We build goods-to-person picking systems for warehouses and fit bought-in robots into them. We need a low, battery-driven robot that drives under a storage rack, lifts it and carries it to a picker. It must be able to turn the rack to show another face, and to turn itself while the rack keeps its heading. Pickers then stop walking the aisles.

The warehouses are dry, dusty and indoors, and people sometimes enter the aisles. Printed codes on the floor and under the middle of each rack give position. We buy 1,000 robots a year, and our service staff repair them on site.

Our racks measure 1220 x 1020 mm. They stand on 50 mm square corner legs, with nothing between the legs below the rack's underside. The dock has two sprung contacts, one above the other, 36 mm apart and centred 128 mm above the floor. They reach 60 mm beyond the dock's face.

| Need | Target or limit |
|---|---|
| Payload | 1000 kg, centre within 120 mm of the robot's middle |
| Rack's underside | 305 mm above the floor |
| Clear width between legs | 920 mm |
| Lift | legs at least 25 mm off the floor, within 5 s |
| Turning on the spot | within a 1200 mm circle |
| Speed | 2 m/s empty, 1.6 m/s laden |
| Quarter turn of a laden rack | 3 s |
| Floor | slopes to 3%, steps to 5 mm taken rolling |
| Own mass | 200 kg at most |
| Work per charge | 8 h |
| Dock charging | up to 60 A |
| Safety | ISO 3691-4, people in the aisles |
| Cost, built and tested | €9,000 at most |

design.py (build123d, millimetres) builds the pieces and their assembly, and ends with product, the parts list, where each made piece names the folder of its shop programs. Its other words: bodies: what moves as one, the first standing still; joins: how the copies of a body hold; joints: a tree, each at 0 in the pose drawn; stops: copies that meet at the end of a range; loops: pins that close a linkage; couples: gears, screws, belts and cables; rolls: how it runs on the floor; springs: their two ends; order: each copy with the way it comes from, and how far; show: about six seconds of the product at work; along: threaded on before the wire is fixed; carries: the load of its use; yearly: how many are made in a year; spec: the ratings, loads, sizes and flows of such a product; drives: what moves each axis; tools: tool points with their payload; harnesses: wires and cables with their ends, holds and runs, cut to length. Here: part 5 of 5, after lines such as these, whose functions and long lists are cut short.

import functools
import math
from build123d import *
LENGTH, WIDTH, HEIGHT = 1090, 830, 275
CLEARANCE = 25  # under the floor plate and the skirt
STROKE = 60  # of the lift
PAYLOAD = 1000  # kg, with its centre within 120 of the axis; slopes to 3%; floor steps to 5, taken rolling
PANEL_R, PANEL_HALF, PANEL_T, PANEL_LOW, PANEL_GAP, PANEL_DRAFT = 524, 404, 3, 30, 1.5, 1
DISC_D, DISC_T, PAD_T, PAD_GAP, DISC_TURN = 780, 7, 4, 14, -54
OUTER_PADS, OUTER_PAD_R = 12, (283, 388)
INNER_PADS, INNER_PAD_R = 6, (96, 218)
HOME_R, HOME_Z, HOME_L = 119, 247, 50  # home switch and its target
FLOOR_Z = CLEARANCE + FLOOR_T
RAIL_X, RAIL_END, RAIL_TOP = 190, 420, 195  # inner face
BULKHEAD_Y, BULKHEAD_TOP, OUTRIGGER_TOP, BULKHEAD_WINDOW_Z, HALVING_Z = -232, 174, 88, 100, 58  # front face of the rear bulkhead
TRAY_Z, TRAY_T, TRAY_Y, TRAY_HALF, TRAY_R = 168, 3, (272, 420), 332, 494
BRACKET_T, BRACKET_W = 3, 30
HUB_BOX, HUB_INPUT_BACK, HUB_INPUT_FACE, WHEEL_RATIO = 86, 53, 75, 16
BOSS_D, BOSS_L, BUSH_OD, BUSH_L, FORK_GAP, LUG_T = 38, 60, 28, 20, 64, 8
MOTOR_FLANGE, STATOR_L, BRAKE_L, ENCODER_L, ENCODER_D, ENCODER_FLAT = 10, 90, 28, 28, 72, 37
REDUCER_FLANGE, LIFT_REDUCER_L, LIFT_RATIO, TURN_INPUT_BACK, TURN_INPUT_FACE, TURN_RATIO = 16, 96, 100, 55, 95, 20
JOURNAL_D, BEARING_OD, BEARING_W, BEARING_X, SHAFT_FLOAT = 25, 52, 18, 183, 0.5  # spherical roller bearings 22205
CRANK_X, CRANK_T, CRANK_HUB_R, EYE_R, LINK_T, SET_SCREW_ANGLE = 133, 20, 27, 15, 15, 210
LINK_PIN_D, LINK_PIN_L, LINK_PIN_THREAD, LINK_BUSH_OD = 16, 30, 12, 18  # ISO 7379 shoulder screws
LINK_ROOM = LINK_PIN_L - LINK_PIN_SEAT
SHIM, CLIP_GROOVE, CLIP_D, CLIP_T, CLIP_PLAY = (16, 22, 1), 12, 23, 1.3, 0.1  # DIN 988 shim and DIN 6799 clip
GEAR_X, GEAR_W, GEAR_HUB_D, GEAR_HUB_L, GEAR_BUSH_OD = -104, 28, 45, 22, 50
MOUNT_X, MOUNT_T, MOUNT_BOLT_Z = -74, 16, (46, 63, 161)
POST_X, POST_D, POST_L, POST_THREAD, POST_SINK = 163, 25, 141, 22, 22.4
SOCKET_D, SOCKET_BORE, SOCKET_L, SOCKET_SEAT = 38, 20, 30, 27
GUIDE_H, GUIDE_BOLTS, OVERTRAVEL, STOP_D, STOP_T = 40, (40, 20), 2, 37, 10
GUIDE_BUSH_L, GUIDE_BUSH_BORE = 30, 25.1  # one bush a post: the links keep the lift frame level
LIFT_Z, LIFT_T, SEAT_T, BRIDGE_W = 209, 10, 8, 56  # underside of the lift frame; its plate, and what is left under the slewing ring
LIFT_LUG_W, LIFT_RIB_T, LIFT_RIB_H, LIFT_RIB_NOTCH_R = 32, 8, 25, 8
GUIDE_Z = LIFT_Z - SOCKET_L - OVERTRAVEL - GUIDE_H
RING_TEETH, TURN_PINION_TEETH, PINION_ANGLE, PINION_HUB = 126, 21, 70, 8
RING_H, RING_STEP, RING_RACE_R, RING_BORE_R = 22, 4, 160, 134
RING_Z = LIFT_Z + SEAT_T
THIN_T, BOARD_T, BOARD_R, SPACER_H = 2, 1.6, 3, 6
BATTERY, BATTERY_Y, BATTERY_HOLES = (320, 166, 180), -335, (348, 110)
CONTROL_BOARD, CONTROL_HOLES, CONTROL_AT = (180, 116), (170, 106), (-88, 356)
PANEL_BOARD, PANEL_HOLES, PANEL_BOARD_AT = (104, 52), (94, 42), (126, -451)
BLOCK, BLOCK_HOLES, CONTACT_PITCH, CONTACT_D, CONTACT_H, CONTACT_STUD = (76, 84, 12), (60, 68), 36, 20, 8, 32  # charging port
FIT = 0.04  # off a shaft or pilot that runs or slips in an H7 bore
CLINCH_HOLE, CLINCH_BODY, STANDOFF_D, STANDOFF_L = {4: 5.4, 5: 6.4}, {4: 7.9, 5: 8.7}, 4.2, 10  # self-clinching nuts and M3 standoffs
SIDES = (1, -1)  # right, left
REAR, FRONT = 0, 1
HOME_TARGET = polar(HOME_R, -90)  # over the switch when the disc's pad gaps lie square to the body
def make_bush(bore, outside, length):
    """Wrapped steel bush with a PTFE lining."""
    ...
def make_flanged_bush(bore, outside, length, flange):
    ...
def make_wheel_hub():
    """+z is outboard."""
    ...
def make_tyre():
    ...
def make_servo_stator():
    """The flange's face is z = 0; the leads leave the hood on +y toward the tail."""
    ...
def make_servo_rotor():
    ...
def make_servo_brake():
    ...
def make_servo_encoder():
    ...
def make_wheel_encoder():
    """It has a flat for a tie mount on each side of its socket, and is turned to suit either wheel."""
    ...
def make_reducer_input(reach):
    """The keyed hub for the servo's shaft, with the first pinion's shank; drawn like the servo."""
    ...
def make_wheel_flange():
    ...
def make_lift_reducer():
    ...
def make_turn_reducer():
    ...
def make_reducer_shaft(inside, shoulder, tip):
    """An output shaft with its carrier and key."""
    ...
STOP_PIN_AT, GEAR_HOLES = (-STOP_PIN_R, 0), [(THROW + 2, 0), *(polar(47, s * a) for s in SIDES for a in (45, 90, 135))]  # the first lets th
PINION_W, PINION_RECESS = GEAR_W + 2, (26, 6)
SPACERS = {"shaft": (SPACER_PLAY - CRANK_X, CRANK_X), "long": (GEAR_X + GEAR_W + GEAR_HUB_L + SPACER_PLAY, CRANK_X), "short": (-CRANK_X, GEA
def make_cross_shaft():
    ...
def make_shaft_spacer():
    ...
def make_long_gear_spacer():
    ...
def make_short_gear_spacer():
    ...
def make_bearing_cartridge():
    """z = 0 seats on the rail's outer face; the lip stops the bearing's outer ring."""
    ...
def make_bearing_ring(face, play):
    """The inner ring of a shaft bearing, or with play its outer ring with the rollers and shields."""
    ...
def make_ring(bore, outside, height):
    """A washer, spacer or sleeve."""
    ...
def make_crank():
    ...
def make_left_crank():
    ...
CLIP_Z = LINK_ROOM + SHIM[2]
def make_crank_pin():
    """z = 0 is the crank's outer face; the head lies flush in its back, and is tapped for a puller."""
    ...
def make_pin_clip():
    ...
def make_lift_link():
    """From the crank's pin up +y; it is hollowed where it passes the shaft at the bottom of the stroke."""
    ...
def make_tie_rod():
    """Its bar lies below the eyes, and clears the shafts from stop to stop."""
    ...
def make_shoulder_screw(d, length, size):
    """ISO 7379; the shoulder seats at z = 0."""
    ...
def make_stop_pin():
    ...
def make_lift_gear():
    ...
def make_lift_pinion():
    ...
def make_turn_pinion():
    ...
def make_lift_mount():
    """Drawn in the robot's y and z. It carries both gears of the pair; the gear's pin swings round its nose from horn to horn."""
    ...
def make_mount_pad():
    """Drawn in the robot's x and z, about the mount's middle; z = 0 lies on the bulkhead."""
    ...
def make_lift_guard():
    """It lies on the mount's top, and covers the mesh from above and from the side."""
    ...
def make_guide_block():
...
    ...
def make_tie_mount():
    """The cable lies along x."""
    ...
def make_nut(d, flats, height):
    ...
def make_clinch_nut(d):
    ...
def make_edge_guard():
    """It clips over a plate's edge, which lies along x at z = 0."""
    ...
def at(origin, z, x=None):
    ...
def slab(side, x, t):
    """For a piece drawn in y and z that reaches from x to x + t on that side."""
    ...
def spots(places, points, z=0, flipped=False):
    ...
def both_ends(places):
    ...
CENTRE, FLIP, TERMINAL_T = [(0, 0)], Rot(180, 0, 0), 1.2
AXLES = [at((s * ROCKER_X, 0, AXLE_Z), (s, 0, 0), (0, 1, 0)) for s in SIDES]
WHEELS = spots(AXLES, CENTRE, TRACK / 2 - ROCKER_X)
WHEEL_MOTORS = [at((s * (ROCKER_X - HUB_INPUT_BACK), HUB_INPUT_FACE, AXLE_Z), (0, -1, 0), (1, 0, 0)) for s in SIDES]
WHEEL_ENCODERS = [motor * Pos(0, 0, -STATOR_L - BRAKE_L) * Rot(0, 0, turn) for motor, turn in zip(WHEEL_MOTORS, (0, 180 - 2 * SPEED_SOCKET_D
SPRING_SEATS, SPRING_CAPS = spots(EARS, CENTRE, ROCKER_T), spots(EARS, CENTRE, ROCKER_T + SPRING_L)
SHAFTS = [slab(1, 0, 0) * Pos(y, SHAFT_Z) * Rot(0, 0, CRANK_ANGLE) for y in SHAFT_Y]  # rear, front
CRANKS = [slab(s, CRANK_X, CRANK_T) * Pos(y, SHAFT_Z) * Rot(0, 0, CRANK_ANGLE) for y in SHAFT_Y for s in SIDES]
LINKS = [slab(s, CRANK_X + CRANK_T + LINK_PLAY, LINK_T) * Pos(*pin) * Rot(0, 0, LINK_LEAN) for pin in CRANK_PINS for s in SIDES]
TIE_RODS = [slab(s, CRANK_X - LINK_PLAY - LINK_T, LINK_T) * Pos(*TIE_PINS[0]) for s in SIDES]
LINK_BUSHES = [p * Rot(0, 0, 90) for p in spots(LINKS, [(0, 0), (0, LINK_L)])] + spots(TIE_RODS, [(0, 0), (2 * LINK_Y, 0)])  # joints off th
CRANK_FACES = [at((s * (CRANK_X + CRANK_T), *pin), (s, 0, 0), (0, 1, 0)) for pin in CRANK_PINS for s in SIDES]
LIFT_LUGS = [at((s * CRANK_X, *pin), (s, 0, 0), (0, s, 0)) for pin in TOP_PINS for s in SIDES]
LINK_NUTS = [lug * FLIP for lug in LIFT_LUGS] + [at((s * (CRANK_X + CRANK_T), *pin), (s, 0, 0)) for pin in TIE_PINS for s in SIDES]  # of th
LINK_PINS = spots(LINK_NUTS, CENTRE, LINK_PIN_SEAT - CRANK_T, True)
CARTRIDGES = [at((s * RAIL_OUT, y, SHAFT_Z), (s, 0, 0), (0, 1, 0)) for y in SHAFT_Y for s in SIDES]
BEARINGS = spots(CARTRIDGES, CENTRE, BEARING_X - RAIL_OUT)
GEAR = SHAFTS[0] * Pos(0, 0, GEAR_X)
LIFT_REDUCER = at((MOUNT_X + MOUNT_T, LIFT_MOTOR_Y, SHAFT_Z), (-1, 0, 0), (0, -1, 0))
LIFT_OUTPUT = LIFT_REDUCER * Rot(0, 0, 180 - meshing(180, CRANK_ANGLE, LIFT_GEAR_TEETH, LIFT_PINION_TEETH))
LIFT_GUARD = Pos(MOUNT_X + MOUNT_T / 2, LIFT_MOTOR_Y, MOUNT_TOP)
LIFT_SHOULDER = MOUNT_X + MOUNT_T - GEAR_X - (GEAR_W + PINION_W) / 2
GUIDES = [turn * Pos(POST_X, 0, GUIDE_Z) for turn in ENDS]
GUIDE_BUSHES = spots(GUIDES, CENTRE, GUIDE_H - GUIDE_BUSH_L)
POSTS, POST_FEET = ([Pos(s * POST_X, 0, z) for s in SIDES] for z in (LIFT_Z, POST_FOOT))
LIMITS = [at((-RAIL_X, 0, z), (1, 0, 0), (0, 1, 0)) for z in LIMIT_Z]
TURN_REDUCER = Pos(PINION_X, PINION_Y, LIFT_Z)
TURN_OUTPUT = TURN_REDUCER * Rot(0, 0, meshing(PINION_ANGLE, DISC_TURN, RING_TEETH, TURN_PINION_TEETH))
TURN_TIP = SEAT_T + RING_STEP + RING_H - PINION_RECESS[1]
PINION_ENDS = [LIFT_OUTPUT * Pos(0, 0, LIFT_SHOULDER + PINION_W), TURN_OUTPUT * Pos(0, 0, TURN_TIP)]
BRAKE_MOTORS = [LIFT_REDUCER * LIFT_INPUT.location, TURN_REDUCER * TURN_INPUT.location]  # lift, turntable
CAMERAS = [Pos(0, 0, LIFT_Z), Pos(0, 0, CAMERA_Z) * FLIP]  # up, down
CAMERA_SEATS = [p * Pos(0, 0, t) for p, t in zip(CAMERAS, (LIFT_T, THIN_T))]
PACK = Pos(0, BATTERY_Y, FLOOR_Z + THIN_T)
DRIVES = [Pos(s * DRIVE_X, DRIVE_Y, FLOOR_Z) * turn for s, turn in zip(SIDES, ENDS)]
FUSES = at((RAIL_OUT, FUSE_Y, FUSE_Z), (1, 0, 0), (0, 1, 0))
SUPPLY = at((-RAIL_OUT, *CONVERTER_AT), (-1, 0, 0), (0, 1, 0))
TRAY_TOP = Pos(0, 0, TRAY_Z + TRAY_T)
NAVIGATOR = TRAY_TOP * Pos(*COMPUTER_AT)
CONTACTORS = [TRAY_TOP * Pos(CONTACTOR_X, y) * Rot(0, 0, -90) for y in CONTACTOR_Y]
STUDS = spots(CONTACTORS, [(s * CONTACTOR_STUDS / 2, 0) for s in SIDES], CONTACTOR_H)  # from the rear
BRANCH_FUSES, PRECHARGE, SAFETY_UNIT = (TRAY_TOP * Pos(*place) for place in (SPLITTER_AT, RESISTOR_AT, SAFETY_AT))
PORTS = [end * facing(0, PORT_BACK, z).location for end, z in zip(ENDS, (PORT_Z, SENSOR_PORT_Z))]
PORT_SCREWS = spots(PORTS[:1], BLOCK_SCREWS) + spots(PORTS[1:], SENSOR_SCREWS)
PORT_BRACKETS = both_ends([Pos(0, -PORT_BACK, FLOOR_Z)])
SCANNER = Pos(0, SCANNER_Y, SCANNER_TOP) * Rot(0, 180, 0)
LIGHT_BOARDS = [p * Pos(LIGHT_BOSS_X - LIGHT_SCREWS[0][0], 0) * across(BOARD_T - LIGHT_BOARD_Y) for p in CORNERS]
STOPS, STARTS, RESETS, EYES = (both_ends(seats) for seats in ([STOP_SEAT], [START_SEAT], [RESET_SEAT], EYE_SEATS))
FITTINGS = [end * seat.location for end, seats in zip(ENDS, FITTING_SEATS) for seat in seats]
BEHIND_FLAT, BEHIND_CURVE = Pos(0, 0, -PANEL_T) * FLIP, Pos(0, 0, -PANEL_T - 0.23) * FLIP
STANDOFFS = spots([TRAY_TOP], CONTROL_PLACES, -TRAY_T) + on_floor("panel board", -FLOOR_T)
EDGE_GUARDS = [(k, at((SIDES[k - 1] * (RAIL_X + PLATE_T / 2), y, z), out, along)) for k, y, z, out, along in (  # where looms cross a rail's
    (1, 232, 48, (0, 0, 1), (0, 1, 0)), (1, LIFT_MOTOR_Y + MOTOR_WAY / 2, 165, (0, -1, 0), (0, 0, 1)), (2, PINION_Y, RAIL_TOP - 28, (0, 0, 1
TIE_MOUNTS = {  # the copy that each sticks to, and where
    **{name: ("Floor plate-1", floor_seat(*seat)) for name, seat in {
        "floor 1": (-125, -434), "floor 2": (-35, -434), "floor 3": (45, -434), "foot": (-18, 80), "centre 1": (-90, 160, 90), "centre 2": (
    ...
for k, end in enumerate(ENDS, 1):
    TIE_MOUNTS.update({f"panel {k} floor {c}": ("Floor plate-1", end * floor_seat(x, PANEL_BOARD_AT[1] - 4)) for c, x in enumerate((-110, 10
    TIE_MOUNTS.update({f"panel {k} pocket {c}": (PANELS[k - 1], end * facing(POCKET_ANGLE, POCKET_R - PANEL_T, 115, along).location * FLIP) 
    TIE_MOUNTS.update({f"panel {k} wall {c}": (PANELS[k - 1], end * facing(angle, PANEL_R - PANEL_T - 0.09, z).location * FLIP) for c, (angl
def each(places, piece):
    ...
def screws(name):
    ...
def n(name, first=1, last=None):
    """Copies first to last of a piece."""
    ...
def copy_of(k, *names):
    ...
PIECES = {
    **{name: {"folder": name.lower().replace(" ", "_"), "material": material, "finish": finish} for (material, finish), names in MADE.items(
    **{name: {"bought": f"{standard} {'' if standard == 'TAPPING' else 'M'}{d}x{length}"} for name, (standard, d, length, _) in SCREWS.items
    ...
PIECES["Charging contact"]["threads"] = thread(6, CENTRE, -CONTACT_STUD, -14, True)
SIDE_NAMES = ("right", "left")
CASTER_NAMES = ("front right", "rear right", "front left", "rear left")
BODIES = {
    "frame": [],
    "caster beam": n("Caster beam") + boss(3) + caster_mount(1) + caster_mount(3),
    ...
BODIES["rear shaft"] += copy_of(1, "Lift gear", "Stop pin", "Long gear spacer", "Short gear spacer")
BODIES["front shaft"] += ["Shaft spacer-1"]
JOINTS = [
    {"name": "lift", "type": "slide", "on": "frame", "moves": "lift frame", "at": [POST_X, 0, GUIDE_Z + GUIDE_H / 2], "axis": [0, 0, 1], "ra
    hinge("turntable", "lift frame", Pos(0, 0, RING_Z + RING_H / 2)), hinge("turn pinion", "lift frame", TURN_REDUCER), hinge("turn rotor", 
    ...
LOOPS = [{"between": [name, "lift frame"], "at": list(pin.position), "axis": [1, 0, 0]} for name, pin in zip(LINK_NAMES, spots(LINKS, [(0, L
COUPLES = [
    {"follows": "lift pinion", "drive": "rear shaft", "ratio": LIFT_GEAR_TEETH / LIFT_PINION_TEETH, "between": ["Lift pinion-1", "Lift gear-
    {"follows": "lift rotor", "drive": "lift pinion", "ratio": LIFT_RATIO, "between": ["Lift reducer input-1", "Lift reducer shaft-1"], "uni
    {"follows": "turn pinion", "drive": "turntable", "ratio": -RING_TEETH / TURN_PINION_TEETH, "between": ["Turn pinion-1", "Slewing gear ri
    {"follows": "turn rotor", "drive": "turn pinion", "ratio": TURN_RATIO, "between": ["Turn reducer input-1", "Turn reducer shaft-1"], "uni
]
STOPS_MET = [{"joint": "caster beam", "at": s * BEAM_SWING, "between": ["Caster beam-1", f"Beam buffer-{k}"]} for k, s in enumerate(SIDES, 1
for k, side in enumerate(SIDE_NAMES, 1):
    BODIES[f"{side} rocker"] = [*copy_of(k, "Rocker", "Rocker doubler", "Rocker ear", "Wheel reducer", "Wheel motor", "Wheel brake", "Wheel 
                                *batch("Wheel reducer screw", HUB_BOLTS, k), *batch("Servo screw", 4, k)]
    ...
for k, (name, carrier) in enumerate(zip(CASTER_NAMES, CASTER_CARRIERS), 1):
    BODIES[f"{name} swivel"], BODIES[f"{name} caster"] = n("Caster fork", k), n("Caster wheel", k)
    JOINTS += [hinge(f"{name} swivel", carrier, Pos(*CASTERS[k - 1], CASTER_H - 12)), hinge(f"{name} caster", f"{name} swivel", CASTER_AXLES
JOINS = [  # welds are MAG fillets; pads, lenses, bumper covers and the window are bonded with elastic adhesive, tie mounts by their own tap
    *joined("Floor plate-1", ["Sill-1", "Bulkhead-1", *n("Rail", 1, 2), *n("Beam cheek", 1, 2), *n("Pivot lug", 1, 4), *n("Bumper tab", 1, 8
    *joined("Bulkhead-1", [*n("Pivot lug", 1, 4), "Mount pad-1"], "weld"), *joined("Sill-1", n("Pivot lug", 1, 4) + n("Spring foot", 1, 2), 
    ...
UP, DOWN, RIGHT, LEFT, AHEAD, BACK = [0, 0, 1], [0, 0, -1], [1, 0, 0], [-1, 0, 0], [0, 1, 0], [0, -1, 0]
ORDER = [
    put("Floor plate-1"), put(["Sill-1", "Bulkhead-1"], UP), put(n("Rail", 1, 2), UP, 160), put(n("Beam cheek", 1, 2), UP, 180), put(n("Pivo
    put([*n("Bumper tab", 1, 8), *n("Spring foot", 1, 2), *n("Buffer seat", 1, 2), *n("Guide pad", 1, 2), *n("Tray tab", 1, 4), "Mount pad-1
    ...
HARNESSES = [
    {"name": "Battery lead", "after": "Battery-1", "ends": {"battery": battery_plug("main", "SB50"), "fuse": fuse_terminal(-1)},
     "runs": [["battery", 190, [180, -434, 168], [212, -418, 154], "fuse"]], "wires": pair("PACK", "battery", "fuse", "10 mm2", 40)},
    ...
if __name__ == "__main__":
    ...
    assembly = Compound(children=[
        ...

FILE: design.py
        *each(AXLES, make_wheel_flange()),  # Wheel flange
        *each(WHEEL_MOTORS, make_reducer_input(HUB_INPUT_FACE - 13.5)),  # Wheel reducer input
        *each(WHEEL_MOTORS, make_servo_stator()),  # Wheel motor
        *each(WHEEL_MOTORS, make_servo_rotor()),  # Wheel rotor
        *each(WHEEL_MOTORS, make_servo_brake()),  # Wheel brake
        *each(WHEEL_ENCODERS, make_wheel_encoder()),  # Wheel encoder
        *each(WHEELS, make_wheel_hub()),  # Wheel hub
        *each(WHEELS, make_tyre()),  # Tyre
        *each(SHAFTS, make_cross_shaft()),  # Cross shaft
        *each(CARTRIDGES, make_bearing_cartridge()),  # Bearing cartridge
        *each(BEARINGS, make_bearing_ring(JOURNAL_D, 0)),  # Bearing inner ring
        *each(BEARINGS, make_bearing_ring(BEARING_OD, FIT)),  # Bearing outer ring
        SHAFTS[1] * Pos(0, 0, SPACERS["shaft"][0]) * make_shaft_spacer(),  # Shaft spacer-1
        SHAFTS[0] * Pos(0, 0, SPACERS["long"][0]) * make_long_gear_spacer(),  # Long gear spacer-1
        SHAFTS[0] * Pos(0, 0, SPACERS["short"][0]) * make_short_gear_spacer(),  # Short gear spacer-1
        *each(CRANKS[::2], make_crank()),  # Crank
        *each(CRANKS[1::2], make_left_crank()),  # Left crank
        *each(CRANK_FACES, make_crank_pin()),  # Crank pin
        *each(spots(CRANK_FACES, CENTRE, LINK_ROOM), make_ring(*SHIM)),  # Pin shim
        *each(spots(CRANK_FACES, CENTRE, CLIP_Z), make_pin_clip()),  # Pin clip
        *each(LINKS, make_lift_link()),  # Lift link
        *each(TIE_RODS, make_tie_rod()),  # Tie rod
        *each(LINK_BUSHES, make_bush(LINK_PIN_D, LINK_BUSH_OD, LINK_T)),  # Link bush
        *each(LINK_PINS, make_shoulder_screw(LINK_PIN_D, LINK_PIN_L, LINK_PIN_THREAD)),  # Link pin
        *each(LINK_NUTS, make_nut(LINK_PIN_THREAD, 18, 10.8)),  # Link nut
        GEAR * make_lift_gear(),  # Lift gear-1
        GEAR * Pos(*STOP_PIN_AT) * make_stop_pin(),  # Stop pin-1
        SHAFTS[0] * Pos(0, 0, MOUNT_X + MOUNT_T) * make_flanged_bush(GEAR_HUB_D, GEAR_BUSH_OD, 13.5, 58),  # Gear bush-1
        at((MOUNT_X + MOUNT_T / 2, BULKHEAD_Y, 0), AHEAD, LEFT) * make_mount_pad(),  # Mount pad-1
        slab(1, MOUNT_X, MOUNT_T) * make_lift_mount(),  # Lift mount-1
        LIFT_GUARD * make_lift_guard(),  # Lift guard-1
        LIFT_REDUCER * make_lift_reducer(),  # Lift reducer-1
        LIFT_OUTPUT * make_reducer_shaft(LIFT_REDUCER_L - 42, LIFT_SHOULDER, LIFT_SHOULDER + PINION_W - 0.5),  # Lift reducer shaft-1
        BRAKE_MOTORS[0] * make_reducer_input(56),  # Lift reducer input-1
        LIFT_OUTPUT * Pos(0, 0, LIFT_SHOULDER) * make_lift_pinion(),  # Lift pinion-1
        *each(BRAKE_MOTORS, make_servo_stator()),  # Servo motor
        *each(BRAKE_MOTORS, make_servo_rotor()),  # Servo rotor
        *each(BRAKE_MOTORS, make_servo_brake()),  # Servo brake
        *each(spots(BRAKE_MOTORS, CENTRE, -STATOR_L - BRAKE_L), make_servo_encoder()),  # Servo encoder
        *each(PINION_ENDS, make_ring(6.4, 25, THIN_T)),  # Pinion washer
        *each(GUIDES, make_guide_block()),  # Guide block
        *each([at((s * RAIL_X, 0, GUIDE_Z), (-s, 0, 0), (0, -s, 0)) for s in SIDES], make_guide_pad()),  # Guide pad
        *each(GUIDE_BUSHES, make_bush(GUIDE_BUSH_BORE, BUSH_OD, GUIDE_BUSH_L)),  # Guide bush
        *each(spots(POST_FEET, CENTRE, POST_L / 2), make_guide_post()),  # Guide post
        *each(spots(POSTS, CENTRE, -SOCKET_L), make_post_socket()),  # Post socket
        *each(spots(POST_FEET, CENTRE, -STOP_T), make_stop_washer()),  # Stop washer
        Pos(0, 0, LIFT_Z) * make_lift_plate(),  # Lift plate-1
        *each(LIFT_LUGS, make_lift_lug()),  # Lift lug
        *each([slab(s, CRANK_X, LIFT_RIB_T) for s in SIDES], make_lift_rib()),  # Lift rib
        TURN_REDUCER * Pos(0, 0, LIFT_T) * make_gear_guard(),  # Gear guard-1
        TURN_REDUCER * make_turn_reducer(),  # Turn reducer-1

        TURN_OUTPUT * make_reducer_shaft(TURN_INPUT_BACK - 9, SEAT_T + RING_STEP - PINION_HUB, TURN_TIP - 0.5),  # Turn reducer shaft-1
        BRAKE_MOTORS[1] * make_reducer_input(TURN_INPUT_FACE - 1),  # Turn reducer input-1
        TURN_OUTPUT * Pos(0, 0, SEAT_T + RING_STEP) * make_turn_pinion(),  # Turn pinion-1
        Pos(0, 0, RING_Z) * make_slewing_inner_ring(),  # Slewing inner ring-1
        Pos(0, 0, RING_Z) * Rot(0, 0, DISC_TURN) * make_slewing_gear_ring(),  # Slewing gear ring-1
        Pos(0, BATTERY_Y, FLOOR_Z) * make_battery_tray(),  # Battery tray-1
        PACK * make_battery(),  # Battery-1
        *each(DRIVES, make_servo_drive()),  # Servo drive
        *each(CONTACTORS, make_contactor()),  # Contactor
        Pos((STUDS[1].position + STUDS[2].position) / 2) * make_bus_bar(),  # Bus bar-1
        *each([p * Pos(0, 0, t) for p, t in zip(STUDS, (TERMINAL_T, THIN_T + TERMINAL_T, THIN_T, TERMINAL_T))], make_nut(5, 8, 4.7)),  # Stud nut
        FUSES * make_main_fuse_block(),  # Main fuse block-1
        BRANCH_FUSES * make_branch_fuse_block(),  # Branch fuse block-1
        PRECHARGE * make_precharge_resistor(),  # Precharge resistor-1
        SAFETY_UNIT * make_safety_controller(),  # Safety controller-1
        SUPPLY * make_converter(),  # Converter-1
        Pos(0, 0, FLOOR_Z) * make_camera_bridge(),  # Camera bridge-1
        *each(CAMERAS, make_camera()),  # Camera
        *each(spots(CAMERA_SEATS, CENTRE, SPACER_H), make_ring_light_board()),  # Ring light board
        *each(spots(CAMERA_SEATS, CAMERA_SCREWS), make_ring(3.2, 6, SPACER_H)),  # Spacer
        *each(STANDOFFS, make_ring(3, STANDOFF_D, STANDOFF_L)),  # Standoff
        *each([seat for _, seat in EDGE_GUARDS], make_edge_guard()),  # Edge guard
        *each([seat for _, seat in TIE_MOUNTS.values()], make_tie_mount()),  # Tie mount
        *each(LIMITS, make_limit_switch()),  # Limit switch
        Pos(*HOME_TARGET, HOME_Z) * make_home_switch(),  # Home switch-1
        *each([Pos(*HOME_TARGET, LIFT_Z + LIFT_T), Pos(*HOME_TARGET, LIFT_Z) * FLIP], make_nut(12, 17, 4)),  # Home switch nut
        Pos(0, 0, TRAY_Z) * make_tray(),  # Tray-1
        *each(spots([TRAY_TOP], COMPUTER_PLACES + SWITCHGEAR_PLACES, -TRAY_T, True), make_clinch_nut(4)),  # Tray nut
        Pos(*CONTROL_AT, TRAY_Z + STANDOFF_L) * make_control_board(),  # Control board-1
        NAVIGATOR * make_computer(),  # Computer-1
        *each([NAVIGATOR * seat.location for seat in AERIAL_SEATS], make_aerial()),  # Aerial
        SCANNER * make_laser_scanner(),  # Laser scanner-1
        *each(both_ends([Pos(*PANEL_BOARD_AT, CLEARANCE + STANDOFF_L)]), make_panel_board()),  # Panel board
        *each(LIGHT_BOARDS, make_light_board()),  # Light board
        PORT_BRACKETS[REAR] * make_end_bracket(),  # End bracket-1
        PORT_BRACKETS[FRONT] * make_front_bracket(),  # Front bracket-1
        *each(spots(PORT_SCREWS, CENTRE, -BRACKET_T, True), make_clinch_nut(4)),  # Port nut
        PORTS[0] * make_charging_block(),  # Charging block-1
        *each(spots(PORTS[:1], CONTACTS, BLOCK[2]), make_charging_contact()),  # Charging contact
        *each([p for z in (0, 5.2 + TERMINAL_T) for p in spots(PORTS[:1], CONTACTS, -BLOCK_NECK[2] - z, True)], make_nut(6, 10, 5.2)),  # Contact nut
        PORTS[1] * make_obstacle_sensor(),  # Obstacle sensor-1
        *each(STOPS, make_fitting(22, 29.5, 11)),  # Stop button
        *each(STOPS, make_mushroom()),  # Stop button cap
        *each([p * BEHIND_FLAT for p in STOPS], make_nut(22, 27, 4)),  # Stop button nut
        *each(STARTS, make_fitting(22, 25, 2.5)),  # Start button
        *each(STARTS, make_cap(22, 2.5)),  # Start button cap
        *each([p * BEHIND_FLAT for p in STARTS], make_nut(22, 27, 4)),  # Start button nut
        *each(RESETS, make_fitting(16, 19, 2.5)),  # Reset button
        *each(RESETS, make_cap(16, 2.5)),  # Reset button cap
        *each([p * BEHIND_FLAT for p in RESETS], make_nut(16, 19, 4)),  # Reset button nut
        *each(EYES, make_fitting(12, 15, 2)),  # Infrared eye
        *each(EYES, make_cap(12, 2)),  # Infrared eye cap
        *each(spots(EYES, CENTRE, -PANEL_T - 0.1, True), make_nut(12, 17, 4)),  # Infrared eye nut
        FITTINGS[0] * make_fitting(22, 30, 5),  # Main switch-1
        FITTINGS[0] * make_cap(22, 5),  # Main switch cap-1
        FITTINGS[0] * BEHIND_CURVE * make_nut(22, 27, 4),  # Main switch nut-1
        FITTINGS[1] * make_fitting(22, 30, 5),  # Charge socket-1
        FITTINGS[1] * BEHIND_CURVE * make_nut(22, 27, 4),  # Charge socket nut-1
        FITTINGS[2] * make_fitting(22, 30, 5),  # Mode switch-1
        FITTINGS[2] * make_cap(22, 5),  # Mode switch cap-1
        FITTINGS[2] * BEHIND_CURVE * make_nut(22, 27, 4),  # Mode switch nut-1
        FITTINGS[3] * make_fitting(22, 30, 5),  # Sounder-1
        FITTINGS[3] * BEHIND_CURVE * make_nut(22, 27, 4),  # Sounder nut-1
        *screws("Keeper screw"),  # Keeper screw
        *screws("Caster screw"),  # Caster screw
        *screws("Wheel reducer screw"),  # Wheel reducer screw
        *screws("Wheel screw"),  # Wheel screw
        *screws("Servo screw"),  # Servo screw
        *screws("Lift reducer screw"),  # Lift reducer screw
        *screws("Mount screw"),  # Mount screw
        *screws("Lift guard screw"),  # Lift guard screw
        *screws("Pinion screw"),  # Pinion screw
        *screws("Cartridge screw"),  # Cartridge screw
        *screws("Set screw"),  # Set screw
        *screws("Guide screw"),  # Guide screw
        *screws("Post screw"),  # Post screw
        *screws("Stop screw"),  # Stop screw
        *screws("Turn reducer screw"),  # Turn reducer screw
        *screws("Ring screw"),  # Ring screw
        *screws("Disc screw"),  # Disc screw
        *screws("Home target screw"),  # Home target screw
        *screws("Well screw"),  # Well screw
        *screws("Limit switch screw"),  # Limit switch screw
        *screws("Up camera screw"),  # Up camera screw
        *screws("Down camera screw"),  # Down camera screw
        *screws("Bridge screw"),  # Bridge screw
        *screws("Contactor screw"),  # Contactor screw
        *screws("Converter screw"),  # Converter screw
        *screws("Fuse block screw"),  # Fuse block screw
        *screws("Tray screw"),  # Tray screw
        *screws("Board screw"),  # Board screw
        *screws("Computer screw"),  # Computer screw
        *screws("Scanner screw"),  # Scanner screw
        *screws("Port screw"),  # Port screw
        *screws("Panel screw"),  # Panel screw
        *screws("Light board screw"),  # Light board screw
        *screws("Bumper screw"),  # Bumper screw
        *screws("Shell screw"),  # Shell screw
    ])

product = {
    "name": "Rack-lifting warehouse robot, 1000 kg",
    "yearly": 1000,
    "pieces": PIECES, "bodies": BODIES, "joins": JOINS, "joints": JOINTS, "loops": LOOPS, "couples": COUPLES, "stops": STOPS_MET,
    "springs": [{"copy": f"Rocker spring-{k + 1}", "from": [f"{side} rocker", list(SPRING_SEATS[k].position)], "to": ["frame", list(SPRING_CAPS[k].position)]} for k, side in enumerate(SIDE_NAMES)],
    "rolls": {"along": AHEAD, "wheels": [[f"{side} wheel", f"Tyre-{k}"] for k, side in enumerate(SIDE_NAMES, 1)] + [[f"{name} caster", f"Caster wheel-{k}"] for k, name in enumerate(CASTER_NAMES, 1)]},
    "drives": [
        *({"joint": f"{side} wheel", "by": copy_of(k, "Wheel motor", "Wheel rotor"), "rated": 36, "peak": 100, "speed": 1146, "brake": True} for k, side in enumerate(SIDE_NAMES, 1)),  # 2.39 N m x 16 x 0.95; 2 m/s at 3060 rpm
        {"joint": "lift", "by": ["Servo motor-1", "Servo rotor-1"], "rated": 12300, "peak": 20000, "speed": 15, "brake": True},  # 160 N m x 3 x 0.9 on the level cranks, and the mean speed
        {"joint": "turntable", "by": ["Servo motor-2", "Servo rotor-2"], "rated": 258, "peak": 500, "speed": 180, "brake": True},  # 2.39 N m x 120 x 0.9; 3600 rpm
    ],
    "tools": [{"on": "Disc-1", "at": [0, 0, HEIGHT], "payload_kg": PAYLOAD}],
    "carries": [{"on": n("Outer pad", 1, OUTER_PADS) + n("Inner pad", 1, INNER_PADS), "newtons": 9.81 * PAYLOAD}],
    "harnesses": HARNESSES,
    "order": ORDER,
    "show": [{"move": {"roll": 600}, "seconds": 1.5}, {"move": {"lift": STROKE}, "seconds": 4}, {"move": {"turntable": 90}, "seconds": 1.5}, {"move": {"roll": 1200}, "seconds": 1.5}],
    "spec": {"size": [WIDTH, LENGTH, HEIGHT], "grams": 178000, "volts": 50.4, "run_hours": 8},
}
